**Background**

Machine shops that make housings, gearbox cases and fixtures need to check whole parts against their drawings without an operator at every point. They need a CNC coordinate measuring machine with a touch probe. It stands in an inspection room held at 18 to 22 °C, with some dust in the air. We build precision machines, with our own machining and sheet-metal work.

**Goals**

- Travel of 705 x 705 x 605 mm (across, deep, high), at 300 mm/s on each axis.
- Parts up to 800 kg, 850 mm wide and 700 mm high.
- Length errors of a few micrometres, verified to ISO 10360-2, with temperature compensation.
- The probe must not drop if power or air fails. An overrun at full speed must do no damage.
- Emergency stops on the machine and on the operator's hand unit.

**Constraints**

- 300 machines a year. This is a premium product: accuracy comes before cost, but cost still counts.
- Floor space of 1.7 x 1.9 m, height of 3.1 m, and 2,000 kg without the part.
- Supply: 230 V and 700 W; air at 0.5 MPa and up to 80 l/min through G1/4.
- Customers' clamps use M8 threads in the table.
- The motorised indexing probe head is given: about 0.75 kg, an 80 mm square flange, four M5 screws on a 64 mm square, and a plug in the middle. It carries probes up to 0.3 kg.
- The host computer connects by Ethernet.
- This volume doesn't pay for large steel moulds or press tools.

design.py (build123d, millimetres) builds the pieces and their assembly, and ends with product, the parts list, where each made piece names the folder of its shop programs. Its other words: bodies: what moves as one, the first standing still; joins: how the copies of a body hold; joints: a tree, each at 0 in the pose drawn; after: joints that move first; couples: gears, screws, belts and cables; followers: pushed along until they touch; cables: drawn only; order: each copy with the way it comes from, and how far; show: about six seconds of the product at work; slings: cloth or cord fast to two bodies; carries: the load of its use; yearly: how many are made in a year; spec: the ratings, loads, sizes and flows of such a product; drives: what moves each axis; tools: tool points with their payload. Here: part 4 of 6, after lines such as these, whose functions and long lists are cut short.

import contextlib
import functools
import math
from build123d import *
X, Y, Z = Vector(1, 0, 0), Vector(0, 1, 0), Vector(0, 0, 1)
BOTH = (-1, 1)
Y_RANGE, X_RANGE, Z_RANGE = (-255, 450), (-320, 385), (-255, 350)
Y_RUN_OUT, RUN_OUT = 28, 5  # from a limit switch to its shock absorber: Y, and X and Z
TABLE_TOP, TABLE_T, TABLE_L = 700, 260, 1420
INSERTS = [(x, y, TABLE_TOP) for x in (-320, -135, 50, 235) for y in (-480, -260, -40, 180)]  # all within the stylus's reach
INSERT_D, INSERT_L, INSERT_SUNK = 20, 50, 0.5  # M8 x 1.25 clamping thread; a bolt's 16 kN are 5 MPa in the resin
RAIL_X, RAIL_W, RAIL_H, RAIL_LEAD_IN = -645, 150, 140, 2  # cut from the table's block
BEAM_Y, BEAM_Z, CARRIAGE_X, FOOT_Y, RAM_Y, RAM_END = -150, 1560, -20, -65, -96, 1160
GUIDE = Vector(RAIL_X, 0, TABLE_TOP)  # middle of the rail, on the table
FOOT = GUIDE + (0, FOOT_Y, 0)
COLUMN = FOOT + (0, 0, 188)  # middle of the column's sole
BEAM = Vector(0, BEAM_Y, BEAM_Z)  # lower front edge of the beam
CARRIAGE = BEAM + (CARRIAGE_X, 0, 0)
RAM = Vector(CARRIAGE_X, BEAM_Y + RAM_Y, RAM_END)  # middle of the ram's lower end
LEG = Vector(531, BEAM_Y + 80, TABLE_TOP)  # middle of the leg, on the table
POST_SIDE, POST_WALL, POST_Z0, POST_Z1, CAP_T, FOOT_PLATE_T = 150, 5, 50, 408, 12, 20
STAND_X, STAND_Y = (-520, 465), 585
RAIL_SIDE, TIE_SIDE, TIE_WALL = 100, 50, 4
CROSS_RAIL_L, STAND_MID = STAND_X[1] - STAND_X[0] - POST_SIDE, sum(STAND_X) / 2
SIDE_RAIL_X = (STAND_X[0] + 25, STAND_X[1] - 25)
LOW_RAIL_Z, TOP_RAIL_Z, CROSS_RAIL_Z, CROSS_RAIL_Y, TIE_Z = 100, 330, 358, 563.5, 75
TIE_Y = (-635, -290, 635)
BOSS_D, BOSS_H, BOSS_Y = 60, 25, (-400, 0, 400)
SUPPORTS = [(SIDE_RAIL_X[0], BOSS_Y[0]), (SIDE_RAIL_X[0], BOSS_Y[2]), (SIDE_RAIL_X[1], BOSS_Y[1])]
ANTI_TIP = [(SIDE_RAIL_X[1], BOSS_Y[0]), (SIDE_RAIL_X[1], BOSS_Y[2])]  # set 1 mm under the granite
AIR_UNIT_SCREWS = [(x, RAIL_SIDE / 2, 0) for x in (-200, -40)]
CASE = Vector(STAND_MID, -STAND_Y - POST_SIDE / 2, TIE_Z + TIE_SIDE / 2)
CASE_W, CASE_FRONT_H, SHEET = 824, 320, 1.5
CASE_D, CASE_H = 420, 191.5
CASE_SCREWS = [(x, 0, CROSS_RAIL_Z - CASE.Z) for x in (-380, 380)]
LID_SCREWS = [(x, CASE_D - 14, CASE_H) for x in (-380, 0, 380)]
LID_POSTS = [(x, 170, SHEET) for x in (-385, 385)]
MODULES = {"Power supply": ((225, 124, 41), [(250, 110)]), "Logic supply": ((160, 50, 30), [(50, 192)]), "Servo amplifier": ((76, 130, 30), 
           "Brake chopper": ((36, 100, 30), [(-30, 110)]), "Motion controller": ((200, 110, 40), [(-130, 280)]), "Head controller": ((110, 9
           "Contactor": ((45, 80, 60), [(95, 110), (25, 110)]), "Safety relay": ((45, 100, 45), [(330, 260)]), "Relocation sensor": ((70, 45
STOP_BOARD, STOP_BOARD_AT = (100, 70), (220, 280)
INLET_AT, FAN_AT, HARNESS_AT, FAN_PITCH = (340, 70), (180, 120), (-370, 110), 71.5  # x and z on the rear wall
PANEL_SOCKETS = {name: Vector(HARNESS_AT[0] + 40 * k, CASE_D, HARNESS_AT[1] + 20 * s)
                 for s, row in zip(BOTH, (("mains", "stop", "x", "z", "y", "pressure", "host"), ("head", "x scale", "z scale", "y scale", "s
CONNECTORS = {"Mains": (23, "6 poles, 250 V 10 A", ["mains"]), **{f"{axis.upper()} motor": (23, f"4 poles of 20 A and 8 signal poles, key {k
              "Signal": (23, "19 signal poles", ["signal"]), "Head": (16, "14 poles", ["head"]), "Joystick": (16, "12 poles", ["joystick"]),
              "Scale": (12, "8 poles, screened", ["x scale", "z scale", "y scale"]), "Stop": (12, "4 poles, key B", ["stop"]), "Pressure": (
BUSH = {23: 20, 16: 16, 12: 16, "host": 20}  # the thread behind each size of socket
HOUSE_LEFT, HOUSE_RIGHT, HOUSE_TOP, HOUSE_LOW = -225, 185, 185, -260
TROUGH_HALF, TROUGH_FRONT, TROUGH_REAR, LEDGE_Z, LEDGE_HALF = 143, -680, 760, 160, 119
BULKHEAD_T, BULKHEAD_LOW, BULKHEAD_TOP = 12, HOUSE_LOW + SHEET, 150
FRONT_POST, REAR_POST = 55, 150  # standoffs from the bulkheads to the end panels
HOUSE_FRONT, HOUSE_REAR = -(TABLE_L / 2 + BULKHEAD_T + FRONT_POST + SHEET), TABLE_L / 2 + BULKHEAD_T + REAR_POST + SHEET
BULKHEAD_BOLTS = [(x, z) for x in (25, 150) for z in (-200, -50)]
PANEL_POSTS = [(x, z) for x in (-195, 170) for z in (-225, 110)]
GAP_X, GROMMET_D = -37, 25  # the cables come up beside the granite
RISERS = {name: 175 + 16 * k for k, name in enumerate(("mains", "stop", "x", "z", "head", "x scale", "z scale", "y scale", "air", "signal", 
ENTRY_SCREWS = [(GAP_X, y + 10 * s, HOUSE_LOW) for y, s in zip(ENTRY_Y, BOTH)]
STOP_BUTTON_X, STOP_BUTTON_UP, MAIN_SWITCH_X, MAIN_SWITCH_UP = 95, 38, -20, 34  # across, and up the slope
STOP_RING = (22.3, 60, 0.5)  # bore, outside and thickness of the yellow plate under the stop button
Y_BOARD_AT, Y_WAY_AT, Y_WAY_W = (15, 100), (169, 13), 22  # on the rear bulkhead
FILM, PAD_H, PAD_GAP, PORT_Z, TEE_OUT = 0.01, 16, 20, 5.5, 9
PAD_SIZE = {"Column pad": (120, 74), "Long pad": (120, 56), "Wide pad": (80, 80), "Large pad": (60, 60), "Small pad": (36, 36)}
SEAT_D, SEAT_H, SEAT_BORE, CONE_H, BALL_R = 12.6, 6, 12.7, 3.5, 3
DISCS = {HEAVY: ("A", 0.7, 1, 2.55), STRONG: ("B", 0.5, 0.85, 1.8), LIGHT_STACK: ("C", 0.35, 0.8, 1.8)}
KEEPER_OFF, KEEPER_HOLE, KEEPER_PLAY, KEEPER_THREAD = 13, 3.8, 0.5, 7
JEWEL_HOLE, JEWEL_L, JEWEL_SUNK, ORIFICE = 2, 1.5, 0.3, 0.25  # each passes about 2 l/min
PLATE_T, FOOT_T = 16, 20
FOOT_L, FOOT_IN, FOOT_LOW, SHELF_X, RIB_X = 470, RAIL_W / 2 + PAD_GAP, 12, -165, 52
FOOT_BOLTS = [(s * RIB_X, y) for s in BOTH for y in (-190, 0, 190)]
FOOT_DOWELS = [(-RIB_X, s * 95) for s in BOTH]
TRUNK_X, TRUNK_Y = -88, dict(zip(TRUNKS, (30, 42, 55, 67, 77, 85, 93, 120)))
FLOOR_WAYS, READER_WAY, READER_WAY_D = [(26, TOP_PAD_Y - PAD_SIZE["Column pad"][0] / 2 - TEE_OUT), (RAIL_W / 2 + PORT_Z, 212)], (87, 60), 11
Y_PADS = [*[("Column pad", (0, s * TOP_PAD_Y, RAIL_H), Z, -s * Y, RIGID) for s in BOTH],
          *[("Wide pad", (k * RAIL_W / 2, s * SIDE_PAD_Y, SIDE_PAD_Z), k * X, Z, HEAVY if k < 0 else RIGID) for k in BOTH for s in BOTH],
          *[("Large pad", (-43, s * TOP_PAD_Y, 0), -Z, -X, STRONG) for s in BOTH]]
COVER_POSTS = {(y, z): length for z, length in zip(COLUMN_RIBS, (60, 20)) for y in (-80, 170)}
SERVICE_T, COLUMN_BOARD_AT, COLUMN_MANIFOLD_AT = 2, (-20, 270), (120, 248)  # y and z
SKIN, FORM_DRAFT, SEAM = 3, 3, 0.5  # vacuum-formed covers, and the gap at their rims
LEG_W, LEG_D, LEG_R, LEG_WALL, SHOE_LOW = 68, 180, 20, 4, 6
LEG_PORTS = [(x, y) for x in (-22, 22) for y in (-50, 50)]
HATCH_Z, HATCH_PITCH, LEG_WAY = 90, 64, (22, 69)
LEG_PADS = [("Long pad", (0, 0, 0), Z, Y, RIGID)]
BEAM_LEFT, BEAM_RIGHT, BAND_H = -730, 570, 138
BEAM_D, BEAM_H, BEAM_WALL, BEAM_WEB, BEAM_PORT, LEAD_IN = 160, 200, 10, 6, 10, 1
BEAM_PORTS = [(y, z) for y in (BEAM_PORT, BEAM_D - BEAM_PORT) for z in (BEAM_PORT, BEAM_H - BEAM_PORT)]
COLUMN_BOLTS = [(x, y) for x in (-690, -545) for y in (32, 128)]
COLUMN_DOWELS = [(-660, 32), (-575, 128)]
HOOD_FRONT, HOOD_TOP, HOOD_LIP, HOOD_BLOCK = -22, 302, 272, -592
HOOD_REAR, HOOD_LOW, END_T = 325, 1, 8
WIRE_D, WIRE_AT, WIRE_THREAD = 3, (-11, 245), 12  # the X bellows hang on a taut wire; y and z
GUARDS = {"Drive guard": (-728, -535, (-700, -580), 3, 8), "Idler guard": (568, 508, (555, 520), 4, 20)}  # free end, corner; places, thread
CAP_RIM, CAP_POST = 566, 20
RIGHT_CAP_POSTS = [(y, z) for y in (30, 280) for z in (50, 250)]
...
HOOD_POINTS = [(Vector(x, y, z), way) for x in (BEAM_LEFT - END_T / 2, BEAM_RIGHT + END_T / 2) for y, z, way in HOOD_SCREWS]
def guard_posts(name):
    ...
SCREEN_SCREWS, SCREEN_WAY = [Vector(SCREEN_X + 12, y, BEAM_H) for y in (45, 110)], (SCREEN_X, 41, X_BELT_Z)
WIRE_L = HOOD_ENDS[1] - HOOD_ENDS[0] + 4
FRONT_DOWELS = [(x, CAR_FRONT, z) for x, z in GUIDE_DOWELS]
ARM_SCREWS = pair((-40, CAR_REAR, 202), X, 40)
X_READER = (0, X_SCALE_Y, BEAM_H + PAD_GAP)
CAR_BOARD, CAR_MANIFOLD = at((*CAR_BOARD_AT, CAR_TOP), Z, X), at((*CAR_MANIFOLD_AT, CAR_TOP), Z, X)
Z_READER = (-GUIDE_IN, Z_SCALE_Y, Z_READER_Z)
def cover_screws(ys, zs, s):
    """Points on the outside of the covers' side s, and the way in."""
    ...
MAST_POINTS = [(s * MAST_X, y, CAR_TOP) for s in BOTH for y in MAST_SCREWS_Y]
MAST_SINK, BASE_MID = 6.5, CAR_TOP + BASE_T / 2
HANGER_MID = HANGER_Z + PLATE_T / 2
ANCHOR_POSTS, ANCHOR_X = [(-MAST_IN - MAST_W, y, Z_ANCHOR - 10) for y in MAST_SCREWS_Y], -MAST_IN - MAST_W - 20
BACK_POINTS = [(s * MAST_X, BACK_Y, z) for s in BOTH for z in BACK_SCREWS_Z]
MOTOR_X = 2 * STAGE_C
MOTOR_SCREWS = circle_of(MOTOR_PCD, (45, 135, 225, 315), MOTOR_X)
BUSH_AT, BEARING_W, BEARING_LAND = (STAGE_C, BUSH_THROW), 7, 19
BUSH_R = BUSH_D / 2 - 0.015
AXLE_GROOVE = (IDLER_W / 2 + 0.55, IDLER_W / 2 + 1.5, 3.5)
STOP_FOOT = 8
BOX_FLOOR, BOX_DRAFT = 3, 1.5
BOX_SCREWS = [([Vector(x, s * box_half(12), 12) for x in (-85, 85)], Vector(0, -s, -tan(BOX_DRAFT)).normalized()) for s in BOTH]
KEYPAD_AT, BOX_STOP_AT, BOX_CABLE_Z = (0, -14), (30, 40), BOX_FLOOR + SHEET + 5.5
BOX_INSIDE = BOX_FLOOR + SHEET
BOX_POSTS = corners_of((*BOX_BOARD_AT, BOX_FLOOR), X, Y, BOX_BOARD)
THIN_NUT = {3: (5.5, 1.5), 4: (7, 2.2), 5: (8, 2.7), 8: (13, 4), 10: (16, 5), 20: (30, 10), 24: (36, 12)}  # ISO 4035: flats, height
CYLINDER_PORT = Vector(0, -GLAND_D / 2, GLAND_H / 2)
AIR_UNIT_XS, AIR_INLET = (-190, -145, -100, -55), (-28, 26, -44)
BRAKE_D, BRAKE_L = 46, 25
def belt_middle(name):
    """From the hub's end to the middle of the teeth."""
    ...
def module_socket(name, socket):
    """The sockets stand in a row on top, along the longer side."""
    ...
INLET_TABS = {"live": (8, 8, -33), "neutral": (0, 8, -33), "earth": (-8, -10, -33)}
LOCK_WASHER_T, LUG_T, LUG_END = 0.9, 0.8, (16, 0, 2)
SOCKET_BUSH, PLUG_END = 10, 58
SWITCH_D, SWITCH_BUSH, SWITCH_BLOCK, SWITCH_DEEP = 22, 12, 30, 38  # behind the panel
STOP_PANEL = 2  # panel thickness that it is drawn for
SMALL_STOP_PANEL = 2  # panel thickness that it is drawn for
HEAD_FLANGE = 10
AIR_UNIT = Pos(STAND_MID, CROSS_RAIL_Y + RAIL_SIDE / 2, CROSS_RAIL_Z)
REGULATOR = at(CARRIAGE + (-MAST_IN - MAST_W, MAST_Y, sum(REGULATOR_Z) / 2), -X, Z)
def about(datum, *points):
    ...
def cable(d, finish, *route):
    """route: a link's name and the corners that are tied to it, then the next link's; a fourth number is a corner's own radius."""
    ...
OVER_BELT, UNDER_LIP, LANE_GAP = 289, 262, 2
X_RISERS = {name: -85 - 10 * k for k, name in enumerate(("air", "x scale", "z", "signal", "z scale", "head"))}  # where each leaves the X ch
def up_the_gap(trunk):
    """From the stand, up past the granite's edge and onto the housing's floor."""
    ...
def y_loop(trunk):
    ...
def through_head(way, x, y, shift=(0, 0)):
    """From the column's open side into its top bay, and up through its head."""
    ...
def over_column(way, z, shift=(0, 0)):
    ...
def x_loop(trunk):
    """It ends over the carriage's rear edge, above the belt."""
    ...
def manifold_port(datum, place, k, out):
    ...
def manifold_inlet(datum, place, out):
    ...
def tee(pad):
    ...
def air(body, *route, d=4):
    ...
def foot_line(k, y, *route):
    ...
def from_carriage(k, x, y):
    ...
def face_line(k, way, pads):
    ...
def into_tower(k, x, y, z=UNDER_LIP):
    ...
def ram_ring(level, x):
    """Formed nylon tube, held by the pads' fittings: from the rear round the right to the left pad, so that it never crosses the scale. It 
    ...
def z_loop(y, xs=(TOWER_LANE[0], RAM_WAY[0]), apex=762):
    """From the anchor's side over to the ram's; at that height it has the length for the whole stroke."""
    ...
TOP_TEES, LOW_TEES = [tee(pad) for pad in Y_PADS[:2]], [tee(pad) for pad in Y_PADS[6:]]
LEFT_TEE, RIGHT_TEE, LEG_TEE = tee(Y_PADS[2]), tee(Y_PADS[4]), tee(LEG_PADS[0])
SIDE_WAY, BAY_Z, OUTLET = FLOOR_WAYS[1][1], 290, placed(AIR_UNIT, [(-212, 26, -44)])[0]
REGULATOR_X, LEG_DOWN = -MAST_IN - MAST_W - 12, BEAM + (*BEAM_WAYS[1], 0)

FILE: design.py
CYLINDER, BALANCE_LANE = RAM + Z * (RAM_L + PLATE_T), (ANCHOR_X + 2.5, TOWER_LANE[1] - 8)
CYLINDER_ELBOW = CYLINDER + CYLINDER_PORT - Y * TEE_OUT

AIR_LINES = [
    # service unit to the column's manifold, and on to the carriage's
    air("base", OUTLET, OUTLET - X * 60, (OUTLET.X - 60, OUTLET.Y, 250), (OUTLET.X - 60, RISERS["air"], 250), (GUIDE.X + GAP_X, RISERS["air"], 250), *up_the_gap("air"), *y_loop("air"),
        COLUMN + (TRUNK_X, TRUNK_Y["air"], 100), *manifold_inlet(COLUMN, COLUMN_MANIFOLD, 20), d=6),
    air("bridge", *manifold_port(COLUMN, COLUMN_MANIFOLD, 1, 19), *about(COLUMN, (-114, 140, 300), (-84, 140, 400)), *through_head("air", -84, 140), *x_loop("air"),
        *about(CARRIAGE, (X_RISERS["air"], 182, OVER_BELT), (84, 88, OVER_BELT)), *manifold_inlet(CARRIAGE, CAR_MANIFOLD, 32), d=6),
    # Y bearings: top, right, left with the hold-downs, leg
    foot_line(6, 104, (-112, FLOOR_WAYS[0][1] + 10, BAY_Z), (*FLOOR_WAYS[0], BAY_Z), (*FLOOR_WAYS[0], TOP_TEES[1].Z), TOP_TEES[1] - X * 26, TOP_TEES[0] - X * 26, TOP_TEES[0]),
    foot_line(5, 140, (-112, 150, BAY_Z), (RIGHT_TEE.X, SIDE_WAY, BAY_Z), (RIGHT_TEE.X, SIDE_WAY, RIGHT_TEE.Z), RIGHT_TEE),
    foot_line(4, 160, (LEFT_TEE.X, SIDE_WAY, 250), (LEFT_TEE.X, SIDE_WAY, LEFT_TEE.Z), (LEFT_TEE.X, 5 - FOOT_L / 2, LEFT_TEE.Z), (LOW_TEES[0].X, 5 - FOOT_L / 2, LOW_TEES[0].Z),
              *about(LOW_TEES[0], (0, 100, 0), (6, 170, 0)), *about(LOW_TEES[1], (6, -44, 0), (0, -20, 0)), LOW_TEES[1]),
    air("bridge", *manifold_port(COLUMN, COLUMN_MANIFOLD, 0, 14), *about(COLUMN, (-110, 104, 310), (-80, 104, 400)), *through_head("leg", -80, 104), over_column("leg", 35), LEG_DOWN + Z * 35, LEG_DOWN - Z * 100,
        *about(LEG, (0, LEG_TEE.Y, 500), (*LEG_WAY, 300), (*LEG_WAY, LEG_TEE.Z), LEG_TEE)),
    # X bearings: front, rear, top, bottom
    face_line(4, "front", X_FRONT_PADS), face_line(5, "rear", X_REAR_PADS),
    air("carriage", *from_carriage(6, *TOP_WAYS["top"]), *about(CARRIAGE, (*TOP_WAYS["top"], BEAM_H + PORT_Z), tee(X_TOP_PADS[0]))),
    air("carriage", *from_carriage(1, *TOP_WAYS["bottom"]), *about(CARRIAGE, (*TOP_WAYS["bottom"], -PORT_Z), tee(X_LOW_PADS[0]))),
    # Z bearings: a ring at each level; then the counterbalance, through its regulator
    air("carriage", *into_tower(3, -28, MAST_Y), *ram_ring(1, -28)),
    air("carriage", *into_tower(2, -36, MAST_Y), *about(CARRIAGE, (-36, MAST_Y, 165), (-46, MAST_Y - 4, 120)), *ram_ring(0, -46)),
    air("carriage", *into_tower(0, -75, MAST_Y, UNDER_LIP + 4), *about(CARRIAGE, (REGULATOR_X, MAST_Y, 360), (REGULATOR_X, MAST_Y, REGULATOR_Z[0] + 6))),
    air("carriage", *about(CARRIAGE, (REGULATOR_X, MAST_Y, REGULATOR_Z[1] - 6), (REGULATOR_X, MAST_Y, 490), (BALANCE_LANE[0] - 1, -70, 515), (*BALANCE_LANE, 570)), *z_loop(BALANCE_LANE[1], (BALANCE_LANE[0], 0), 780),
        "ram", CYLINDER_ELBOW + Z * 12, CYLINDER_ELBOW),
]

# ======================================================================== places of all copies, in the order of assembly
PLACES, BODIES, JOINS, ORDER = {}, {"base": []}, [], []
OPEN_GROUPS = [ORDER]


def heading(frame, way):
    return (frame * Pos(way)).position - frame.position


def copies_of(name, body, places):
    known = PLACES.setdefault(name, [])
    names = [f"{name}-{len(known) + k + 1}" for k in range(len(places))]
    known.extend(places)
    BODIES.setdefault(body, []).extend(names)
    return names


def step(names, way=None, travel=0, **more):
    OPEN_GROUPS[-1].append({"put": names, **({"from": list(way), "travel": travel} if way else {}), **more})


def fit(name, body, places, way=None, travel=0, join=None, **more):
    """Copies that come from way in one step; join: (kind, the copies that they are joined to)."""
    names = copies_of(name, body, places if isinstance(places, list) else [places])
    step(names, way, travel, **more)
    JOINS.extend([one, other, join[0]] for one in names for other in (join[1:] if join else ()))
    return names if isinstance(places, list) else names[0]


@contextlib.contextmanager
def aside(name, way=None, travel=0, **more):
    """What is fitted inside this block is built aside, and then put in as one."""
    OPEN_GROUPS.append([])
    yield
    steps = OPEN_GROUPS.pop()
    OPEN_GROUPS[-1].append({"group": name, "steps": steps})
    step(["@" + name], way, travel, **more)


def screw(name, body, frame, points, way, sunk=10):
    """Screws whose heads bear at points of frame, driven along way. Those of drives, flexures and stops, and the pads' keepers, take thread locker."""
    return fit(name, body, [frame * at(p, -way) for p in points], -heading(frame, way), int(name.rpartition("x")[2]) + sunk)


def stand_on(name, body, frame, points, way, **more):
    """Nuts, standoffs and fittings that stand at points of frame and look along way."""
    return fit(name, body, [frame * at(p, way) for p in points], heading(frame, way), 20, **more)


def dowel(body, frame, points, way, holder):
    """Dowels that stand half out of holder, along way."""
    fit("Dowel", body, [frame * at(Vector(p) - way * (DOWEL_L / 2), way) for p in points], heading(frame, way), DOWEL_L, ("press", holder))


def long_m3(wall):
    return "Cap screw M3x25" if wall == PLATE_T else "Cap screw M3x30"


def air_pads(body, frame, pads, wall=PLATE_T):
    for kind, point, normal, port, springs in pads:
        face, length = frame * at(Vector(point) + normal * FILM, normal, port), PAD_SIZE[kind][0]
        floor = pad_height(kind) - SEAT_H
        seat = floor + (DISCS[springs][3] if springs else 0)
        fit("Ball stud", body, face * Pos(0, 0, seat + SEAT_H - CONE_H + BALL_R * math.sqrt(2)), normal, 40)
        fit("Stud nut", body, face * Pos(0, 0, PAD_GAP + wall - FILM), normal, 20)
        with aside(f"air pad {len(PLACES['Ball stud'])}", -normal, 25):
            pad = fit(kind, body, face)
            fit("Orifice", body, face * Pos(orifice_x(kind), 0, JEWEL_SUNK), -normal, 5, ("glue", pad))
            branch = (face * Pos(length / 2 + TEE_OUT, 0, PORT_Z)).position
            arrives = [-Vector(way) for _, end, way in (line["through"][-1] for line in AIR_LINES) if (Vector(end) - branch).length < 1]  # an elbow ends a line
            fit("Air elbow" if arrives else "Air tee", body, at(branch - port * TEE_OUT, port, arrives[0] if arrives else normal.cross(port)), port, 10)
            if springs:
                fit(springs, body, face * Pos(0, 0, floor), normal, 10)
            fit("Ball seat", body, face * Pos(0, 0, seat), normal, 10)
        screw(long_m3(wall), body, face, [keeper_at(kind) + Z * (PAD_GAP + wall + KEEPER_PLAY)], -Z)


def mount_board(name, body, place, size):
    corners = corners_of((0, 0, 0), X, Y, size)
    stand_on("Standoff M3x8", body, place, corners, Z)
    fit(name, body, place * Pos(0, 0, BOARD_POST), heading(place, Z), 20)
    screw("Button screw M3x6", body, place, [p + Z * (BOARD_POST + BOARD_T) for p in corners], -Z)


def mount_manifold(body, place, onward=(), plugged=()):
    fit("Manifold", body, place, heading(place, Z), 30)
    screw("Cap screw M3x20", body, place, MANIFOLD_SCREWS, -Z)
    for name, s in (("Feed fitting", 1), ("Air plug", -1)):
        stand_on(name, body, place, [(s * MANIFOLD[0] / 2, 0, 7)], s * X)
    for name, ports in (("Air fitting", [k for k in range(len(MANIFOLD_PORTS)) if k not in onward + plugged]), ("Feed fitting", onward), ("Air plug", plugged)):
        if ports:
            stand_on(name, body, place, [(MANIFOLD_PORTS[k], 0, MANIFOLD[2]) for k in ports], Z)


def mount_reader(body, frame, point, look, along, wall=PLATE_T):
    fit("Read head", body, frame * at(point, look, along), look, 30)
    screw(long_m3(wall), body, frame, pair(Vector(point) - look * wall, along, READER_PITCH), look)


SWITCH_JOINTS, FOLLOWERS = [], []


def mount_stop(body, frame, stop, striker=None):
    """striker: the copy that presses its plungers; without one, the block carries an inductive switch."""
    point, look, normal = stop
    place = frame * at(point, normal, look)
    absorber, switch = (place * at((-back, side, STOP_AXIS), X) for *_, side, back in PLUNGERS.values())
    fit("Stop block", body, place, normal, 30)
    screw("Cap screw M5x16", body, place, [(u, 0, STOP_FOOT) for u in STOP_HOLES], -Z)
    if not striker:
        fit("Proximity switch", body, switch, -look, Y_SWITCH_L)
        stand_on("Switch nut", body, place, [(STOP_WALL[0], STOP_PAIR, STOP_AXIS)], -X)
        return
    fit("Shock absorber", body, absorber, look, PLUNGERS["Shock absorber"][2])
    stand_on("Stud nut", body, place, [(STOP_WALL[1], -STOP_PAIR, STOP_AXIS)], X)
    name, (_, stroke, length, *_) = f"limit {len(FOLLOWERS) + 1}", PLUNGERS["Limit switch"]
    unit = copies_of("Limit switch", body, [switch]) + copies_of("Switch plunger", name, [switch])
    step(unit, look, length)
    stand_on("Switch nut", body, place, [(STOP_WALL[1], STOP_PAIR, STOP_AXIS)], X)
    SWITCH_JOINTS.append({"name": name, "type": "slide", "on": body, "moves": name, "at": list(switch.position), "axis": list(look), "range": [-stroke, 0]})
    FOLLOWERS.append({"joint": name, "between": [unit[1], striker], "toward": 1})


def mount_chain(name, link, slide):
    step(copies_of(name, link, [chain_place(name, False)]) + copies_of("Chain end", slide, [chain_place(name, True)]), in_place="threaded")
    for moving, body, way in ((False, link, Z), (True, slide, -Z)):
        screw("Button screw M4x8", body, Location(), [p - way * SHEET for p in chain_seat(name, moving, Vector())], way)


def mount_stop_button(name, place, thicker):
    """thicker: the panel, against the one that the button is drawn for."""
    out = heading(place, Z)
    step(copies_of(f"{name} body", "base", [place]) + copies_of(f"{name} head", "base", [place]), out, 30)
    fit(f"{name} nut", "base", place * Pos(0, 0, -thicker), -out, 30)
    fit(f"{name} contacts", "base", place, -out, 40)


def mount_flexure(body, place):
    fit("Belt flexure", body, place, heading(place, Z), 20)
    screw("Cap screw M4x16", body, place, pair((0, 0, FLEXURE_T - 1), Y, CLAMP_PITCH), -Z)


# For each axis: the link that carries its drive, the one that it moves, the slide's direction, the drive's place, the way from drive to idler, the flexure's place, watts
AXES = {"y": ("base", "bridge", Y, at(GUIDE + (Y_BELT[0] - BELT_PLANE, TABLE_L / 2 + BULKHEAD_T + DRIVE_HALF, Y_BELT[1]), X, -Z), -Y, at(FOOT + Y_FLEXURE, Z, Y), 100),
        "x": ("bridge", "carriage", X, at(BEAM + (X_OUTPUT, X_BELT_Y - BELT_PLANE, X_BELT_Z), Y, -X), X, at(CARRIAGE + X_FLEXURE, Z, X), 60),
        "z": ("carriage", "ram", Z, at(CARRIAGE + (Z_BELT_X - BELT_PLANE, Z_BELT_Y, Z_OUTPUT), X, Z), -Z, at(RAM + Z_FLEXURE, Y, Z), 60)}
DRIVE_PARTS = {axis: {} for axis in AXES}


def belt_place(axis):
    drive, onward = AXES[axis][3:5]
    return at((drive * Pos(0, 0, BELT_PLANE)).position, heading(drive, Z), onward)


def mount_bearing(size, place, outer_body, inner_body, holder):
    rings = copies_of(f"Bearing {size} outer", outer_body, [place]) + copies_of(f"Bearing {size} inner", inner_body, [place])
    step(rings, heading(place, Z), 15)
    JOINS.append([rings[0], holder, "glue" if size == 608 else "press"])
    return rings[1]


def mount_pulley(name, body, side, turn=0, seats=(SHAFT_FLAT, SHAFT_FLAT)):
    """Two set screws, with thread locker, bear on the shaft at the radii that seats gives."""
    place = side * Pos(0, 0, SHIM_T) * Rot(0, 0, turn)
    wheel = fit(name, body, place, heading(side, Z), 30)
    for way, seat in zip(SET_SCREWS, seats):
        fit("Set screw", body, place * at(way * (seat + 6) + Z * (HUB_L / 2), way), heading(place, way), 10)
    return wheel


def mount_drive(axis, outward):
    """The drive is built on the bench and bolted on by its edge."""
    link, _, _, drive, _, _, watts = AXES[axis]
    parts, up, flip = DRIVE_PARTS[axis], heading(drive, Z), Rot(180, 0, 0)
    with aside(f"{axis} drive", outward, 100):
        plate = fit("Drive plate", link, drive)
        bush = fit("Eccentric bush", link, drive * Pos(*BUSH_AT, 0), up, DRIVE_T + 10)
        fit("Bush screw", link, drive * at((STAGE_C, BUSH_THROW + BUSH_R + BUSH_SCREW[1], -DRIVE_T / 2), Y), outward, 20)
        for x, body, holder in ((0, f"{axis} output", plate), (STAGE_C, f"{axis} layshaft", bush)):
            sides = [drive * Pos(x, 0, 0), drive * Pos(x, 0, -DRIVE_T) * flip]
            rings = [mount_bearing(608, sides[1] * Pos(0, 0, -BEARING_W), link, body, holder)]
            fit("Shaft spacer", body, sides[0] * Pos(0, 0, BEARING_W - DRIVE_T), up, DRIVE_T)  # it backs the inner rings while the shaft is pressed in
            rings.append(mount_bearing(608, sides[0] * Pos(0, 0, -BEARING_W), link, body, holder))
            fit("Drive shaft", body, sides[0], up, 90, ("press", *rings))
            for side, turn, name in zip(sides, (0, -90), ("Drive pulley", "Large pulley") if x == 0 else ("Large pulley", "Small pulley")):
                fit("Shaft shim", body, side, heading(side, Z), 30)
                parts[body, name] = mount_pulley(name, body, side, turn)
        motor, body = drive * Pos(MOTOR_X, 0, -DRIVE_WEB), f"{axis} rotor"
        parts["motor"] = copies_of(f"Motor {watts} W case", link, [motor]) + copies_of(f"Motor {watts} W shaft", body, [motor])
        step(parts["motor"], -up, 45)
        screw("Cap screw M4x16", link, drive, MOTOR_SCREWS, -Z)
        parts[body, "Small pulley"] = mount_pulley("Small pulley", body, drive * Pos(MOTOR_X, 0, 0), seats=(SHAFT_FLAT, SHAFT_D / 2))
        plane = SHIM_T + belt_middle("Large pulley")
        parts["belts"] = [fit("Stage belt", link, drive * Pos(x, 0, z), in_place="wound") for x, z in ((0, -DRIVE_T - plane), (STAGE_C, plane))]  # slipped on from the end while bush and motor are slack
        if axis == "z":
            brake = motor * Pos(0, 0, -MOTOR_L[watts]) * flip
            unit = copies_of("Brake body", link, [brake]) + copies_of("Brake rotor", body, [brake])
            step(unit, -up, 30)  # the rotor slides on to the shaft's flat
            screw("Cap screw M3x30", link, brake, circle_of(BRAKE_PCD, (0, 120, 240), z=BRAKE_L), -Z)
    screw("Cap screw M6x75", link, Location(), [p + outward * DRIVE_HALF for p in placed(drive, [(x, 0, -DRIVE_T / 2) for x in DRIVE_BOLTS])], -outward)


def mount_idler(axis, gap, wall, length):
    """Two screws through a wall draw the fork back and tension the belt; nuts lock them."""
    link, body, place = AXES[axis][0], f"{axis} idler", belt_place(axis) * Pos(BELT_C[axis], 0, 0)
    onward, up = heading(place, X), heading(place, Z)
    screw(f"Cap screw M5x{length}", link, place, pair((FORK_REACH + gap + wall, 0, 0), Y, FORK_PITCH), -X)
    stand_on("Nut M5", link, place, pair((FORK_REACH + gap, 0, 0), Y, FORK_PITCH), -X)
    with aside(f"{axis} idler fork", -onward, 30):
        fit("Idler axle", link, place, up, 30, ("press", fit("Idler fork", link, place)))
        with aside(f"{axis} idler wheel", up, 30):
            DRIVE_PARTS[axis]["idler"] = wheel = fit("Idler", body, place)
            fit("Idler spacer", link, place * Pos(0, 0, 5 - IDLER_W / 2), up, 25)
            for side in (place, place * Rot(180, 0, 0)):
                mount_bearing(688, side * Pos(0, 0, IDLER_W / 2 - 5), body, link, wheel)
        fit("Idler shim", link, place * Pos(0, 0, IDLER_W / 2), up, 10)
        fit("E-clip", link, place * Pos(0, 0, AXLE_GROOVE[0]), -onward, 12)


def mount_belt(axis):
    link, slide, *_, flexure, _ = AXES[axis]
    DRIVE_PARTS[axis]["belt"] = fit(f"{axis.upper()} belt", link, belt_place(axis), in_place="wound")  # slipped over pulley and idler from their open side before the fork is drawn back
    jaw = flexure * Pos(FLEXURE_REACH, 0, FLEXURE_T + TOOTH[5][0] + TOOTH[5][1])
    DRIVE_PARTS[axis]["jaw"] = fit("Belt jaw", slide, jaw, path=[list(heading(jaw, Z) * 4), list(heading(belt_place(axis), Z) * 80)])  # from the side, between the two runs
    screw("Cap screw M4x16", slide, jaw, pair((0, 0, JAW_T), Y, CLAMP_PITCH), -Z, 60)


def fit_stand():
    posts = [(x, s * STAND_Y) for x in STAND_X for s in BOTH]
    with aside("stand"):
        for x, rail_x, ends in zip(STAND_X, SIDE_RAIL_X, (posts[:2], posts[2:])):
            with aside(f"stand side {x}", X, 300) if x > 0 else contextlib.nullcontext():
                legs = fit("Stand post", "base", [Pos(x, y, (POST_Z0 + POST_Z1) / 2) * Rot(0, 0, 180 * (y > 0)) for x, y in ends])
                for leg, (_, y) in zip(legs, ends):
                    fit("Post cap", "base", Pos(x, y, POST_Z1), Z, 50, ("weld", leg))
                    fit("Foot plate", "base", Pos(x, y, POST_Z0 - FOOT_PLATE_T), -Z, 30, ("weld", leg))
                fit("Low rail", "base", Pos(rail_x, 0, LOW_RAIL_Z), X, 200, ("weld", *legs))
                top = fit("Top rail", "base", Pos(rail_x, 0, TOP_RAIL_Z), X, 200, ("weld", *legs))
                fit("Support boss", "base", [Pos(x, y, TOP_RAIL_Z + RAIL_SIDE / 2) for x, y in SUPPORTS + ANTI_TIP if x == rail_x], Z, 50, ("weld", top))
        for k, s in enumerate(BOTH):
            fit("Cross rail", "base", Pos(STAND_MID, s * CROSS_RAIL_Y, CROSS_RAIL_Z) * Rot(0, 0, 180 * (s < 0)), Z, 200, ("weld", f"Stand post-{k + 1}", f"Stand post-{k + 3}"))
        for y, ends in zip(TIE_Y, (("Stand post-1", "Stand post-3"), ("Low rail-1", "Low rail-2"), ("Stand post-2", "Stand post-4"))):
            fit("Tie", "base", Pos(STAND_MID, y, TIE_Z), Z, 100, ("weld", *ends))
        fit("Foot nut", "base", [Pos(x, y, POST_Z0 - FOOT_PLATE_T - THIN_NUT[20][1]) for x, y in posts], -Z, 30)
        fit("Levelling foot", "base", [Pos(x, y, 0) for x, y in posts], -Z, 80)
    fit("Support nut", "base", [Pos(x, y, TOP_RAIL_Z + RAIL_SIDE / 2 + BOSS_H) for x, y in SUPPORTS + ANTI_TIP], Z, 30)
    supports = fit("Support", "base", [Pos(x, y, TABLE_TOP - TABLE_T - ((x, y) in ANTI_TIP)) for x, y in SUPPORTS + ANTI_TIP], Z, 70)
    fit("Air unit", "base", AIR_UNIT, Y, 80)
    screw("Cap screw M5x10", "base", AIR_UNIT, [(x, 3, 0) for x, _, _ in AIR_UNIT_SCREWS], -Y)
    return supports[:len(SUPPORTS)]


STOP_BOARD_PLACE = Pos(CASE + (*STOP_BOARD_AT, SHEET))
EARTH_LUGS = [at(CASE + EARTH_STUD - Y * (SHEET + LOCK_WASHER_T + k * LUG_T), -Y, s * Z) for k, s in enumerate(BOTH)]


def fit_controller():
    """It lies on two ties, and draws out to the front once its plugs and two screws are off."""
    case = Pos(CASE)
    stand_on("Standoff M5x45", "base", case, [Vector(p) + Y * (SHEET + 45) for p in CASE_SCREWS], -Y)
    with aside("controller", path=[[0, 0, 5.5], [0, -500, 0]]):
        chassis = fit("Controller chassis", "base", case)
        stand_on("Clinch nut M4", "base", case, [Vector(p) - Z * SHEET for p in LID_SCREWS], -Z, join=("press", chassis))
        for name, (_, places) in MODULES.items():
            fit(name, "base", [case * Pos(x, y, SHEET) for x, y in places], Z, 200)
        stand_on("Standoff M4x190", "base", case, LID_POSTS, Z)
        screw("Button screw M4x6", "base", case, MODULE_SCREWS + [Vector(x, y, 0) for x, y, _ in LID_POSTS], Z)
        mount_board("Stop board", "base", STOP_BOARD_PLACE, STOP_BOARD)
        stand_on("Nut M3", "base", case, [p - Z * SHEET for p in STOP_BOARD_POSTS], -Z)
        fit("Fan", "base", case * at((FAN_AT[0], CASE_D - SHEET, FAN_AT[1]), -Y, X), -Y, 40)
        screw("Button screw M4x12", "base", case, FAN_SCREWS + [EARTH_STUD], -Y)
        stand_on("Lock washer", "base", case, [Vector(EARTH_STUD) - Y * SHEET], -Y)
        for lug in EARTH_LUGS:
            fit("Earth lug", "base", lug, -Y, 20)
        fit("Nut M4", "base", EARTH_LUGS[1] * Pos(0, 0, LUG_T), -Y, 20)
        fit("Mains inlet", "base", case * at((INLET_AT[0], CASE_D, INLET_AT[1]), Y, -X), Y, 40, ("snap", chassis))
        for kind, (size, _, names) in {**CONNECTORS, "Host": ("host", "RJ45", ["host"])}.items():
            stand_on(f"{kind} socket", "base", case, [PANEL_SOCKETS[name] for name in names], Y)
            stand_on(f"Panel nut M{BUSH[size]}", "base", case, [PANEL_SOCKETS[name] - Y * SHEET for name in names], -Y)
        fit("Controller lid", "base", case, Z, 220)
        screw("Button screw M4x8", "base", case, [Vector(x, y, CASE_H + SHEET) for x, y, _ in LID_SCREWS + LID_POSTS], -Z)
    screw("Button screw M5x10", "base", case, CASE_SCREWS, Y)
    for kind, (_, _, names) in CONNECTORS.items():
        stand_on(f"{kind} plug", "base", case, [PANEL_SOCKETS[name] for name in names], Y)


Y_SCALE_MID, X_SCALE_MID, Z_SCALE_MID = FOOT_Y + sum(Y_RANGE) / 2, CARRIAGE_X + sum(X_RANGE) / 2, BEAM_Z + Z_READER_Z - RAM_END - sum(Z_RANGE) / 2
Y_SENSOR, X_SENSOR = (RAIL_W / 2, Y_SCALE_MID + SCALE_L["y"] / 2 + 15, Y_SCALE_Z), (X_SCALE_MID - SCALE_L["x"] / 2 - 15, X_SCALE_Y, BEAM_H)
Z_SENSOR = (RAM_WALL - RAM_SIDE / 2, 10, RAM_L - 200)
Y_BOARD = at(GUIDE + (Y_BOARD_AT[0], TABLE_L / 2 + BULKHEAD_T, Y_BOARD_AT[1]), Y, -X)


def fit_table(supports):
    table = fit("Granite table", "base", Location(), Z, 500, ("rests", *supports))
    fit("Table insert", "base", [Pos(Vector(p) - Z * INSERT_SUNK) for p in INSERTS], Z, INSERT_L + 10, ("glue", table))
    # Each scale is bonded hard at its middle and softly along the rest, so that it can expand
    fit("Rail scale", "base", at(GUIDE + (RAIL_W / 2, Y_SCALE_MID, Y_SCALE_Z), X, Y), X, 20, ("glue", table))
    fit("Scale sensor", "base", at(GUIDE + Y_SENSOR, X, Y), X, 20, ("glue", table))


def fit_uprights():
    foot, column, leg = Pos(FOOT), Pos(COLUMN), Pos(LEG)
    with aside("column", Y, 1100):
        holder = fit("Column foot", "bridge", foot)
        dowel("bridge", foot, [(x, y, FOOT_RIB) for x, y in FOOT_DOWELS], Z, holder)
        air_pads("bridge", foot, Y_PADS[:2], FOOT_T)
        casting = fit("Column", "bridge", column, Z, 50)
        screw("Cap screw M10x45", "bridge", foot, [(x, y, FOOT_DECK) for x, y in FOOT_BOLTS], Z)
        air_pads("bridge", foot, Y_PADS[2:], FOOT_T)
        mount_reader("bridge", foot, Y_READER, -X, Y, FOOT_T)
        mount_flexure("bridge", AXES["y"][5])
        fit("Chain bracket", "bridge", foot, -Z, 30)
        screw("Button screw M4x8", "bridge", foot, [p - Z * SHEET for p in BRACKET_SCREWS], Z)
        dowel("bridge", column, on_column(COLUMN_DOWELS), Z, casting)
        with aside("service plate", -X, 50):
            plate = fit("Service plate", "bridge", column)
            stand_on("Clinch nut M3", "bridge", column, [p + X * SERVICE_T for p in SERVICE_NUTS], X, join=("press", plate))
        for length in set(COVER_POSTS.values()):
            stand_on(f"Standoff M5x{length}", "bridge", column, [(SERVICE_X, *p) for p, own in COVER_POSTS.items() if own == length], -X)
        mount_board("Junction board", "bridge", column * COLUMN_BOARD, JUNCTION)
        mount_manifold("bridge", column * COLUMN_MANIFOLD, (1,), (2, 3))
    with aside("leg", Z, 100):
        fit("Leg", "bridge", leg)
        fit("Leg shoe", "bridge", leg, -Z, 50)
        screw("Cap screw M8x20", "bridge", leg, [(x, y, PAD_GAP + SHOE_SINK) for x, y in LEG_PORTS], Z)
        air_pads("bridge", leg, LEG_PADS)
        fit("Leg hatch", "bridge", leg * at((-LEG_W / 2, 0, HATCH_Z), -X, Y), -X, 20)
        screw("Button screw M4x6", "bridge", leg, [p - X * SHEET for p in HATCH_SCREWS], X)


def fit_carriage():
    car = Pos(CARRIAGE)
    deck_screws = lambda y: [(s * DECK_SCREW_X, y, z) for s in BOTH for z in DECK_Z]
    with aside("carriage", X, 800):
        fit("Front plate", "carriage", car)
        air_pads("carriage", car, X_FRONT_PADS + Z_REAR_PADS)
        with aside("ram guide", -Y, 60):
            guide = fit("Ram guide", "carriage", car)
            dowel("carriage", car, FRONT_DOWELS, Y, guide)
            air_pads("carriage", car, Z_GUIDE_PADS)
            mount_reader("carriage", car, Z_READER, X, Z)
        screw("Cap screw M6x30", "carriage", car, [(x, -PAD_GAP, z) for x, z in GUIDE_SCREWS], -Y)
        for name, pads, s, z in (("Bottom plate", X_LOW_PADS, 1, DECK_Z[0]), ("Top plate", X_TOP_PADS, -1, DECK_Z[1])):
            with aside(name.lower(), Y, 40):
                plate = fit(name, "carriage", car)
                for y, way in ((-PAD_GAP, -Y), (BEAM_D + PAD_GAP, Y)):
                    dowel("carriage", car, [(s * DECK_DOWEL_X, y, z)], way, plate)
                air_pads("carriage", car, pads)
                if pads is X_TOP_PADS:
                    mount_reader("carriage", car, X_READER, -Z, X)
        screw("Cap screw M6x30", "carriage", car, deck_screws(CAR_FRONT), Y)
        with aside("rear plate", Y, 40):
            fit("Rear plate", "carriage", car)
            air_pads("carriage", car, X_REAR_PADS)
        screw("Cap screw M6x30", "carriage", car, deck_screws(CAR_REAR), -Y)
        mount_flexure("carriage", AXES["x"][5])
        mount_board("Junction board", "carriage", car * CAR_BOARD, JUNCTION)
        mount_manifold("carriage", car * CAR_MANIFOLD)
        fit("Cable arm", "carriage", car, Y, 30)
        screw("Button screw M4x12", "carriage", car, [p + Y * SHEET for p in ARM_SCREWS], -Y)
        for s in BOTH:
            fit("Bellows frame", "carriage", car * Pos(s * CAR_HALF - SHEET * (s < 0), 0, 0), s * X, 30)
            screw("Button screw M4x8", "carriage", car, [(s * (CAR_HALF + SHEET), CAR_FRONT + PLATE_T / 2, z) for z in FRAME_SCREWS], -s * X)
        fit("Carriage pan", "carriage", car, -Z, 50)
        for s in BOTH:
            screw("Button screw M4x8", "carriage", car, [(s * (CAR_HALF + SHEET), y, DECK_Z[0]) for y in PAN_SCREWS], -s * X)

def fit_beam():
    frame = Pos(BEAM)
    with aside("beam", Z, 300):
        beam = fit("Beam", "bridge", frame)
        fit("Long scale", "bridge", frame * Pos(X_SCALE_MID, X_SCALE_Y, BEAM_H), Z, 20, ("glue", beam))
        fit("Scale sensor", "bridge", frame * Pos(X_SENSOR), Z, 20, ("glue", beam))
        fit_carriage()
    screw("Cap screw M10x30", "bridge", frame, [(x, y, BEAM_WALL) for x, y in COLUMN_BOLTS], -Z)
    screw("Cap screw M8x25", "bridge", frame, [(x, y, BEAM_WALL) for x, y in LEG_BOLTS], -Z)
    for name, x, s in (("Left end plate", BEAM_LEFT, -1), ("Right end plate", BEAM_RIGHT, 1)):
        fit(name, "bridge", frame * Pos(x - END_T * (s < 0), 0, 0), s * X, 50)
        screw("Cap screw M6x20", "bridge", frame, [(x + s * END_T, y, z) for y, z in BEAM_PORTS], -s * X)
    for stop in X_STOPS:
        mount_stop("bridge", frame, stop, "Top plate-1")
    fit("Drive riser", "bridge", frame * Pos(RISER_X, RISER_Y, BEAM_H), Z, 50)
    screw("Cap screw M6x30", "bridge", frame, [p + Z * (RISER_H - 8) for p in RISER_SCREWS], -Z)
    mount_drive("x", Z)
    mount_idler("x", BEAM_RIGHT - X_OUTPUT - BELT_C["x"] - FORK_REACH, END_T, 25)
    mount_belt("x")
    for (name, (*_, size, gap)), length in zip(GUARDS.items(), (6, 8)):
        stand_on(f"Standoff M{size}x{gap}", "bridge", frame, guard_posts(name), Y)
        fit(name, "bridge", frame, Y, 60)
        screw(f"Button screw M{size}x{length}", "bridge", frame, [p + Y * (gap + SHEET) for p in guard_posts(name)], -Y)
    screen = fit("Drive screen", "bridge", frame, Z, 110)
    screw("Button screw M4x8", "bridge", frame, [p + Z * SHEET for p in SCREEN_SCREWS], -Z)
    stand_on("Cable grommet", "bridge", frame, [Vector(SCREEN_WAY) + X * SHEET], X, join=("snap", screen))
    fit("Chain channel", "bridge", frame, Y, 120)
    screw("Button screw M5x10", "bridge", frame, [(CHANNEL_SCREWS[0], y, SHEET) for y in CHANNEL_SCREWS[1]], -Z)
    screw("Button screw M4x8", "bridge", frame, [(BEAM_RIGHT + END_T / 2, y, 0) for y in CHANNEL_SCREWS[1]], Z)
    mount_chain("X chain", "bridge", "carriage")


def fit_y_drive():
    guide, (x, z) = Pos(GUIDE), Y_BUFFER_AT
    for stop in Y_STOPS:
        mount_stop("base", guide, stop)
    for name, s, end in zip(("Front bulkhead", "Rear bulkhead"), BOTH, Y_ENDS):
        outside = s * (TABLE_L / 2 + BULKHEAD_T)
        fit(name, "base", guide * Pos(0, s * BULKHEAD_Y, 0), s * Y, 50)
        screw("Cap screw M8x30", "base", guide, [(u, outside, v) for u, v in BULKHEAD_BOLTS], -s * Y)
        fit("Bridge buffer", "base", guide * at((x, end + s * Y_RUN_OUT, z), -s * Y), s * Y, Y_BUFFER[2])
        fit("Buffer nut", "base", guide * at((x, outside, z), s * Y), s * Y, 100)
    with aside("housing floor", -Z, 50):
        fit("Cable tray", "base", guide)
        fit("Cable entry", "base", guide, -Z, 20)
        screw("Button screw M4x8", "base", guide, [Vector(p) + Z * SHEET for p in ENTRY_SCREWS], -Z)
    screw("Button screw M5x12", "base", guide, TRAY_POINTS, Z)
    mount_drive("y", Y)
    mount_idler("y", TABLE_L + BULKHEAD_T + DRIVE_HALF - BELT_C["y"] - FORK_REACH, BULKHEAD_T, 30)
    mount_belt("y")
    mount_chain("Y chain", "base", "bridge")
    mount_board("Junction board", "base", Y_BOARD, JUNCTION)


def fit_tower():
    car, ram, rod = Pos(CARRIAGE), Pos(RAM), Pos(CARRIAGE + (0, RAM_Y, ROD_TOP))
    with aside("tower", Z, 100):
        fit("Tower base", "carriage", car)
        fit("Left mast", "carriage", car, Z, 30)
        fit("Right mast", "carriage", car, Z, 30)
        screw("Cap screw M6x20", "carriage", car, [Vector(p) + Z * MAST_SINK for p in MAST_POINTS], Z)
        mount_idler("z", Z_OUTPUT - BELT_C["z"] - FORK_REACH - BASE_TOP, BASE_T, 30)
        mount_stop("carriage", car, Z_STOPS[0], "Ram cap-1")
        fit("Balance regulator", "carriage", REGULATOR, -X, 30)
        screw("Button screw M4x12", "carriage", REGULATOR, pair((0, 0, 3), X, REGULATOR_Z[1] - REGULATOR_Z[0]), -Z)
        stand_on("Standoff M4x20", "carriage", car, ANCHOR_POSTS, -X)
        fit("Loop anchor", "carriage", car, -X, 20)
        screw("Button screw M4x8", "carriage", car, [(ANCHOR_X - SHEET, y, z) for _, y, z in ANCHOR_POSTS], X)
    screw("Cap screw M6x30", "carriage", car, [(x, y, BASE_TOP) for x, y in BASE_SCREWS], -Z)
    with aside("ram", Z, 1700):
        quill = fit("Ram", "ram", ram)
        fit("Short scale", "ram", ram * at((-RAM_SIDE / 2, Z_SCALE_Y - RAM_Y, Z_SCALE_MID), -X, Z), -X, 20, ("glue", quill))
        fit("Scale sensor", "ram", ram * at(Z_SENSOR, X, Z), Z, 230, ("glue", quill))
        with aside("counterbalance", Z, 750):
            fit("Ram cap", "ram", ram * Pos(0, 0, RAM_L))
            step(copies_of("Balance cylinder", "ram", [Pos(CYLINDER)]) + copies_of("Balance rod", "carriage", [rod]), Z, TUBE_L + 30)
            fit("Air elbow", "ram", at(CYLINDER + CYLINDER_PORT, -Y, Z), -Y, 10)
            mount_flexure("ram", AXES["z"][5])
        screw("Cap screw M5x30", "ram", ram, [(x, y, RAM_L + PLATE_T) for x, y in RAM_PORTS], -Z)
    fit("Balance rope", "carriage", rod, Z, 20)
    fit("Nut M4", "carriage", car * Pos(0, RAM_Y, HANGER_Z - THIN_NUT[4][1]), Z, 40)
    fit("Rod hanger", "carriage", car, Z, 300)
    for s in BOTH:
        screw("Cap screw M5x35", "carriage", car, [(s * (MAST_IN + MAST_W), y, HANGER_MID) for y in MAST_SCREWS_Y], -s * X)
    fit("Nut M4", "carriage", car * Pos(0, RAM_Y, HANGER_Z + PLATE_T), Z, 20)
    mount_stop("carriage", car, Z_STOPS[1], "Ram cap-1")
    mount_drive("z", -Y)
    mount_belt("z")


Y_PLEAT, X_PLEAT = (2 * TROUGH_HALF - 6, 19), (HOOD_LIP - BAND_H - 2, 16)  # width, depth
FRAME_OUT = CAR_HALF + SHEET
X_PLEAT_AT = Vector(0, -3, (BAND_H + HOOD_LIP) / 2)
EYELETS = [(0, WIRE_AT[1] - X_PLEAT_AT.Z, X_PLEAT_AT.Y - WIRE_AT[0])]
# start, length, width and depth, folds, eyelets
BELLOWS = {"Front bellows": (TROUGH_FRONT, FOOT_Y - FOOT_L / 2 - TROUGH_FRONT, Y_PLEAT, 25), "Rear bellows": (FOOT_Y + FOOT_L / 2, TROUGH_REAR - FOOT_Y - FOOT_L / 2, Y_PLEAT, 25),
           "Left bellows": (BEAM_LEFT, CARRIAGE_X - FRAME_OUT - BEAM_LEFT, X_PLEAT, 36, EYELETS), "Right bellows": (CARRIAGE_X + FRAME_OUT, BEAM_RIGHT - CARRIAGE_X - FRAME_OUT, X_PLEAT, 29, EYELETS)}
STOP_BUTTON = Pos(GUIDE) * Location(SLOPE) * Pos(STOP_BUTTON_X, STOP_BUTTON_UP, STOP_RING[2]) * Rot(0, 0, 90)
MAIN_SWITCH = Pos(GUIDE) * Location(SLOPE) * Pos(MAIN_SWITCH_X, MAIN_SWITCH_UP, 0)


def fit_covers():
    guide, beam, car = Pos(GUIDE), Pos(BEAM), Pos(CARRIAGE)
    for name, points, way, path in (("Outer cover", OUTER_POINTS, X, [[-200, 0, 0]]), ("Inner cover", INNER_POINTS, -X, [[40, 0, 0], [0, 0, 280], [0, -1800, 0]])):
        cover = fit(name, "base", guide, path=path)
        screw("Button screw M5x12", "base", guide, points, way)
    fit("Cable grommet", "base", guide * at(SENSOR_WAY, X), X, 20, ("snap", cover))
    for name, s, length, y in (("Front panel", -1, FRONT_POST, HOUSE_FRONT), ("Rear panel", 1, REAR_POST, HOUSE_REAR)):
        stand_on(f"Standoff M5x{length}", "base", guide, [(x, s * (TABLE_L / 2 + BULKHEAD_T), z) for x, z in PANEL_POSTS], s * Y)
        with aside(name.lower(), s * Y, 200) if s < 0 else contextlib.nullcontext():
            fit(name, "base", guide, s * Y, 200)
            if s < 0:
                fit("Stop ring", "base", STOP_BUTTON * Pos(0, 0, -STOP_RING[2]), SLOPE.z_dir, 10)
                mount_stop_button("Stop", STOP_BUTTON, SHEET + STOP_RING[2] - STOP_PANEL)
                fit("Main switch", "base", MAIN_SWITCH, SLOPE.z_dir, 30)
                fit("Panel nut M22", "base", MAIN_SWITCH * Pos(0, 0, -SHEET - 4), -SLOPE.z_dir, 20)
                fit("Main contacts", "base", MAIN_SWITCH, -SLOPE.z_dir, 20)
        screw("Button screw M5x10", "base", guide, [(x, y, z) for x, z in PANEL_POSTS], -s * Y)
    for name, ends in (("Front bellows", ("Front panel-1", "Column foot-1")), ("Rear bellows", ("Rear panel-1", "Column foot-1"))):  # all bellows hold by hook-and-loop tape
        fit(name, "base", guide * at((0, BELLOWS[name][0], LEDGE_Z + 1), Z, Y), Z, 60, ("glue", *ends))
    fit("Column cover", "bridge", Pos(COLUMN), -X, 150)
    screw("Button screw M5x12", "bridge", Pos(COLUMN), [(SERVICE_X - length - SKIN, y, z) for (y, z), length in COVER_POSTS.items()], X)
    for name, ends in (("Left bellows", ("Left end plate-1", "Bellows frame-1")), ("Right bellows", ("Right end plate-1", "Bellows frame-2"))):
        fit(name, "bridge", beam * at(X_PLEAT_AT + X * BELLOWS[name][0], -Y, X), Z, 200, ("glue", *ends))
    fit("Bellows wire", "bridge", beam * at((HOOD_ENDS[0], *WIRE_AT), X), X, WIRE_L + 10)
    stand_on("Nut M3", "bridge", beam, [(HOOD_ENDS[1], *WIRE_AT)], X)
    with aside("tower back", path=[[0, 80, 0], [0, 0, 950]]):
        back = fit("Tower back", "carriage", car)
        for s in BOTH:
            points, way = cover_screws([SHELL_SCREW_Y], SHELL_SCREWS_Z, s)
            stand_on("Clinch nut M4", "carriage", car, [p + way * (SKIN + SHEET) for p in points], way, join=("press", back))
    screw("Button screw M4x8", "carriage", car, BACK_POINTS, -Y)
    fit("Beam hood", "bridge", beam, path=[[0, 0, 170], [0, 400, 0]])
    for way in (-Z, -Y):
        screw("Button screw M4x8", "bridge", beam, [p for p, own in HOOD_POINTS if own == way], way)
    for name, posts, x, s, place in (("Left cap", LEFT_CAP_POSTS, HOOD_ENDS[0], -1, Pos(HOOD_ENDS[0] - SEAM, 0, BAND_H) * Rot(0, 180, 0)), ("Right cap", RIGHT_CAP_POSTS, HOOD_ENDS[1], 1, Pos(CAP_RIM, 0, 0))):
        stand_on("Standoff M4x20", "bridge", beam, [(x, y, z) for y, z in posts], s * X)
        fit(name, "bridge", beam * place, s * X, 60)
        screw("Button screw M4x12", "bridge", beam, [(x + s * (CAP_POST + SKIN), y, z) for y, z in posts], -s * X)
    fit("Tower lid", "carriage", car * Pos(0, 0, MAST_TOP), Z, 20)
    screw("Button screw M4x8", "carriage", car, [(s * MAST_X, MAST_Y, MAST_TOP + SHEET) for s in BOTH], -Z)
    for name, ys, zs, length in (("Carriage cover", COVER_SCREWS_Y, [BASE_MID], 10), ("Tower shell", [SHELL_SCREW_Y], SHELL_SCREWS_Z, 8)):
        fit(name, "carriage", car, -Y, 250)
        for s in BOTH:
            screw(f"Button screw M4x{length}", "carriage", car, *cover_screws(ys, zs, s))


WRIST = RAM + Z * WRIST_Z
TIP = WRIST - Z * (NOSE_L + EXTENSION_L + PROBE_L + STYLUS_L)
PART_SENSORS = [GUIDE + (HOUSE_RIGHT + 45, SENSOR_WAY[1] + s * 20, 0) for s in BOTH]


def fit_probe():
    fit("Head adapter", "ram", Pos(RAM), -Z, 40)
    step(copies_of("Head body", "ram", [Pos(RAM - Z * ADAPTER_H)]) + copies_of("Head swivel", "swivel", [Pos(WRIST)]) + copies_of("Head knuckle", "knuckle", [Pos(WRIST)]), -Z, 50)
    screw("Cap screw M5x45", "ram", Pos(RAM), [(x, y, -ADAPTER_H - HEAD_FLANGE) for x, y in RAM_PORTS], Z, 2 * HEAD_H)
    for name, drop in (("Probe extension", NOSE_L), ("Touch probe", NOSE_L + EXTENSION_L), ("Stylus", NOSE_L + EXTENSION_L + PROBE_L)):
        fit(name, "knuckle", Pos(WRIST - Z * drop), -Z, 20)


def fit_accessories():
    table, box = ("rests", "Granite table-1"), Pos(BOX)
    fit("Sphere post", "base", [Pos(p) for p in SPHERE_SEATS], Z, 30)
    fit("Master column", "base", Pos(MASTER_SEAT), Z, 30)
    stand_on("Reference sphere", "base", Location(), [Vector(p) + Z * (SPHERE_POST_H - 10) for p in SPHERE_SEATS] + [Vector(MASTER_SEAT) + Z * MASTER_H], Z)
    fit("Setting ring", "base", Pos(RING_AT), Z, 30, table)
    fit("Part sensor", "base", [Pos(p) for p in PART_SENSORS], Z, 30, table)
    with aside("joystick box", Z, 100):
        shell = fit("Joystick shell", "base", box)
        stand_on("Joystick", "base", box, [(s * STICK_X, STICK_Y, BOX_HUMP) for s in BOTH], Z)
        fit("Panel nut M22", "base", [box * Pos(s * STICK_X, STICK_Y, BOX_HUMP - BOX_WALL - 4) for s in BOTH], -Z, 50)
        mount_stop_button("Small stop", box * Pos(*BOX_STOP_AT, BOX_H), BOX_WALL - SMALL_STOP_PANEL)
        fit("Keypad", "base", box * Pos(*KEYPAD_AT, BOX_H), Z, 20, ("glue", shell))
        fit("Cord grip", "base", box * at((BOX_W / 2 - 0.5, 0, BOX_CABLE_Z), X), -Z, 20)
        with aside("joystick base", -Z, 30):
            base = fit("Joystick base", "base", box)
            for points, way in BOX_SCREWS:
                stand_on("Clinch nut M3", "base", box, [p + way * (BOX_WALL + SHEET) for p in points], way, join=("press", base))
            fit("Joystick weight", "base", box, Z, 20)
            screw("Button screw M4x8", "base", box, [(x, y, BOX_FLOOR) for x, y in WEIGHT_SCREWS], Z)
            stand_on(f"Standoff M3x{BOX_POST}", "base", box, [p + Z * SHEET for p in BOX_POSTS], Z)
            screw("Button screw M3x6", "base", box, BOX_POSTS, Z)
            fit("Joystick board", "base", box * Pos(*BOX_BOARD_AT, BOX_INSIDE + BOX_POST), Z, 20)
            screw("Button screw M3x6", "base", box, [p + Z * (SHEET + BOX_POST + BOARD_T) for p in BOX_POSTS], -Z)
        for points, way in BOX_SCREWS:
            screw("Button screw M3x8", "base", box, points, way)
        feet = fit("Rubber foot", "base", [box * Pos(i * BOX_FEET[0], k * BOX_FEET[1], BOX_FLOOR) for i in BOTH for k in BOTH], -Z, 10, ("glue", base))
    JOINS.extend([foot, table[1], "rests"] for foot in feet)


SUPPORT_COPIES = fit_stand()
fit_controller()
fit_table(SUPPORT_COPIES)
fit_uprights()
fit_beam()
fit_y_drive()
fit_tower()
fit_covers()
fit_probe()
fit_accessories()


# ======================================================================== wiring
SHEATH, GREY = "black rubber", "#77797e plastic"
PLUG_H, TRUNK_PLUG_H = 7, 9


def wire(d, *route, finish=SHEATH):
    return cable(d, finish, *route)


def socket(name, which, copy=0):
    return CASE + (*MODULES[name][1][copy], SHEET) + module_socket(name, which)


def amplifier(axis, which):
    return socket("Servo amplifier", which, list(AXES).index(axis))


def stop_socket(which):
    return (STOP_BOARD_PLACE * Pos(*STOP_SOCKETS[which], BOARD_POST + BOARD_T + PLUG_H)).position


def plug(place, which, out):
    """The last two corners of a cable that ends in a socket of a junction board."""
    top = BOARD_POST + BOARD_T + (TRUNK_PLUG_H if "trunk" in which else PLUG_H)
    return placed(place, [(*SOCKETS[which], top + out), (*SOCKETS[which], top)])


def above(point, z):
    return Vector(point.X, point.Y, CASE.Z + z)


def jumper(d, start, end, z, finish=GREY):
    return wire(d, "base", start, above(start, z), above(end, z), end, finish=finish)


def to_panel(d, start, name, shift=(0, 0, 0), finish=GREY, z=None):
    """Up to the height z, or to that of the socket on the rear wall, and into it."""
    gate = CASE + PANEL_SOCKETS[name] + shift
    way = [above(start, gate.Z - CASE.Z)] if z is None else [above(start, z), above(gate - Y * 110, z)]
    return wire(d, "base", start, *way, gate - Y * 50, gate - Y * SOCKET_BUSH, finish=finish)


def from_panel(name, y):
    """From a plug on the controller's rear, as far back as y."""
    tail = CASE + PANEL_SOCKETS[name] + Y * PLUG_END
    return ["base", tail, Vector(tail.X, y, tail.Z)]


def to_stand_side(name):
    """It ends under the housing."""
    route = from_panel(name, RISERS[name])
    return [*route, Vector(GUIDE.X + GAP_X, RISERS[name], route[-1].Z)]


def trunk(name):
    return [*to_stand_side(name), *up_the_gap(name), *y_loop(name)]


def to_carriage(name):
    return [*trunk(name), *through_head(name, TRUNK_X, TRUNK_Y[name]), *x_loop(name)]


def motor_socket(axis, out):
    z = 18 - DRIVE_WEB - MOTOR_L[AXES[axis][-1]]
    return placed(AXES[axis][3], [(MOTOR_X - MOTOR_D / 2 - 12 - out, 0, z), (MOTOR_X - MOTOR_D / 2 - 12, 0, z)])


def switch_tail(datum, stop, out):
    (point, look, normal), (_, _, length, side, _) = stop, PLUNGERS["Limit switch"]
    return about(datum, *placed(at(point, normal, look), [(-length, side, STOP_AXIS), (-length - out, side, STOP_AXIS)]))


def to_y_board(k, which):
    """Through the rear bulkhead, where five leads lie in a ring, and round behind the drive."""
    turn = math.radians(Y_RING[which])
    x, z = Y_WAY_AT[0] + 6 * math.cos(turn), Y_WAY_AT[1] + 6 * math.sin(turn)
    last = plug(Y_BOARD, which, 62 + 6 * k)
    return [*about(GUIDE, (x, TABLE_L / 2 - 15, z), (x, last[0].Y, z)), *last]


def box_plug(which, z, shift=0):
    """The last two corners of a lead that comes down from z into a socket of the joystick board."""
    x, y = BOX_BOARD_AT[0] + BOX_SOCKETS[which][0] + shift, BOX_BOARD_AT[1] + BOX_SOCKETS[which][1]
    return about(BOX, (x, y, z), (x, y, BOX_BOARD_TOP + PLUG_H))


def to_column_board(k, which):
    """Down through the column's head, and over the service plate."""
    shift, last = Vector(4 * (k - 1), 3 * (1 - k)), plug(COLUMN_BOARD_PLACE, which, 12)
    y = last[0].Y - COLUMN.Y
    return [over_column("sensors", 30 + 6 * k, shift), *through_head("sensors", -78, y, shift)[::-1], *about(COLUMN, (-78, y, 380), (-100, y, 320)), *last]


def to_carriage_board(which, x, y, z, out=18):
    """Out of the tower under the hood's lip."""
    last = plug(CAR_BOARD_PLACE, which, out)
    return [*about(CARRIAGE, (x, y, z), (x, -8, z), (x, 12, last[0].Z - CARRIAGE.Z)), *last]


COLUMN_BOARD_PLACE, CAR_BOARD_PLACE = Pos(COLUMN) * COLUMN_BOARD, Pos(CARRIAGE) * CAR_BOARD
INLET = {name: (Pos(CASE) * at((INLET_AT[0], CASE_D, INLET_AT[1]), Y, -X) * Pos(tab)).position for name, tab in INLET_TABS.items()}
EARTH_IN, EARTH_OUT = (placed(lug, [LUG_END, Vector(LUG_END) + X * 20]) for lug in EARTH_LUGS)
FAN_LEAD = CASE + (FAN_AT[0] - 34, CASE_D - SHEET - 25, FAN_AT[1] + 25)
WINDOW_Z, BEHIND = -200, TABLE_L / 2 + 110
RAM_LANE, RAM_TIE = (-14, MAST_Y), RAM_L + 18
Y_RING = {"temperature": -144, "limit 2": 144, "port 2": 72, "port 1": 0, "limit 1": -72}  # degrees
BOX_BOARD_TOP, BOX_CABLE_Y = BOX_INSIDE + BOX_POST + BOARD_T, BOX_BOARD_AT[1] + BOX_SOCKETS["cable"][1]
BUTTON_TERMINALS, SWITCH_GLAND = placed(STOP_BUTTON, [(-5, 13, -39), (-5, 42, -39)]), placed(MAIN_SWITCH, [(0, -SWITCH_BLOCK / 2, -25), (0, -SWITCH_BLOCK / 2 - 20, -25)])
PRESSURE_SWITCH, BRAKE_LEAD = placed(AIR_UNIT, [(AIR_UNIT_XS[0], 26, -101)])[0], motor_socket("z", 0)[1] - X * 32 + Z * 17
MAINS_CORES, MAINS_GATE = (("live", "brown plastic", -1), ("neutral", "blue plastic", 1)), CASE + PANEL_SOCKETS["mains"]
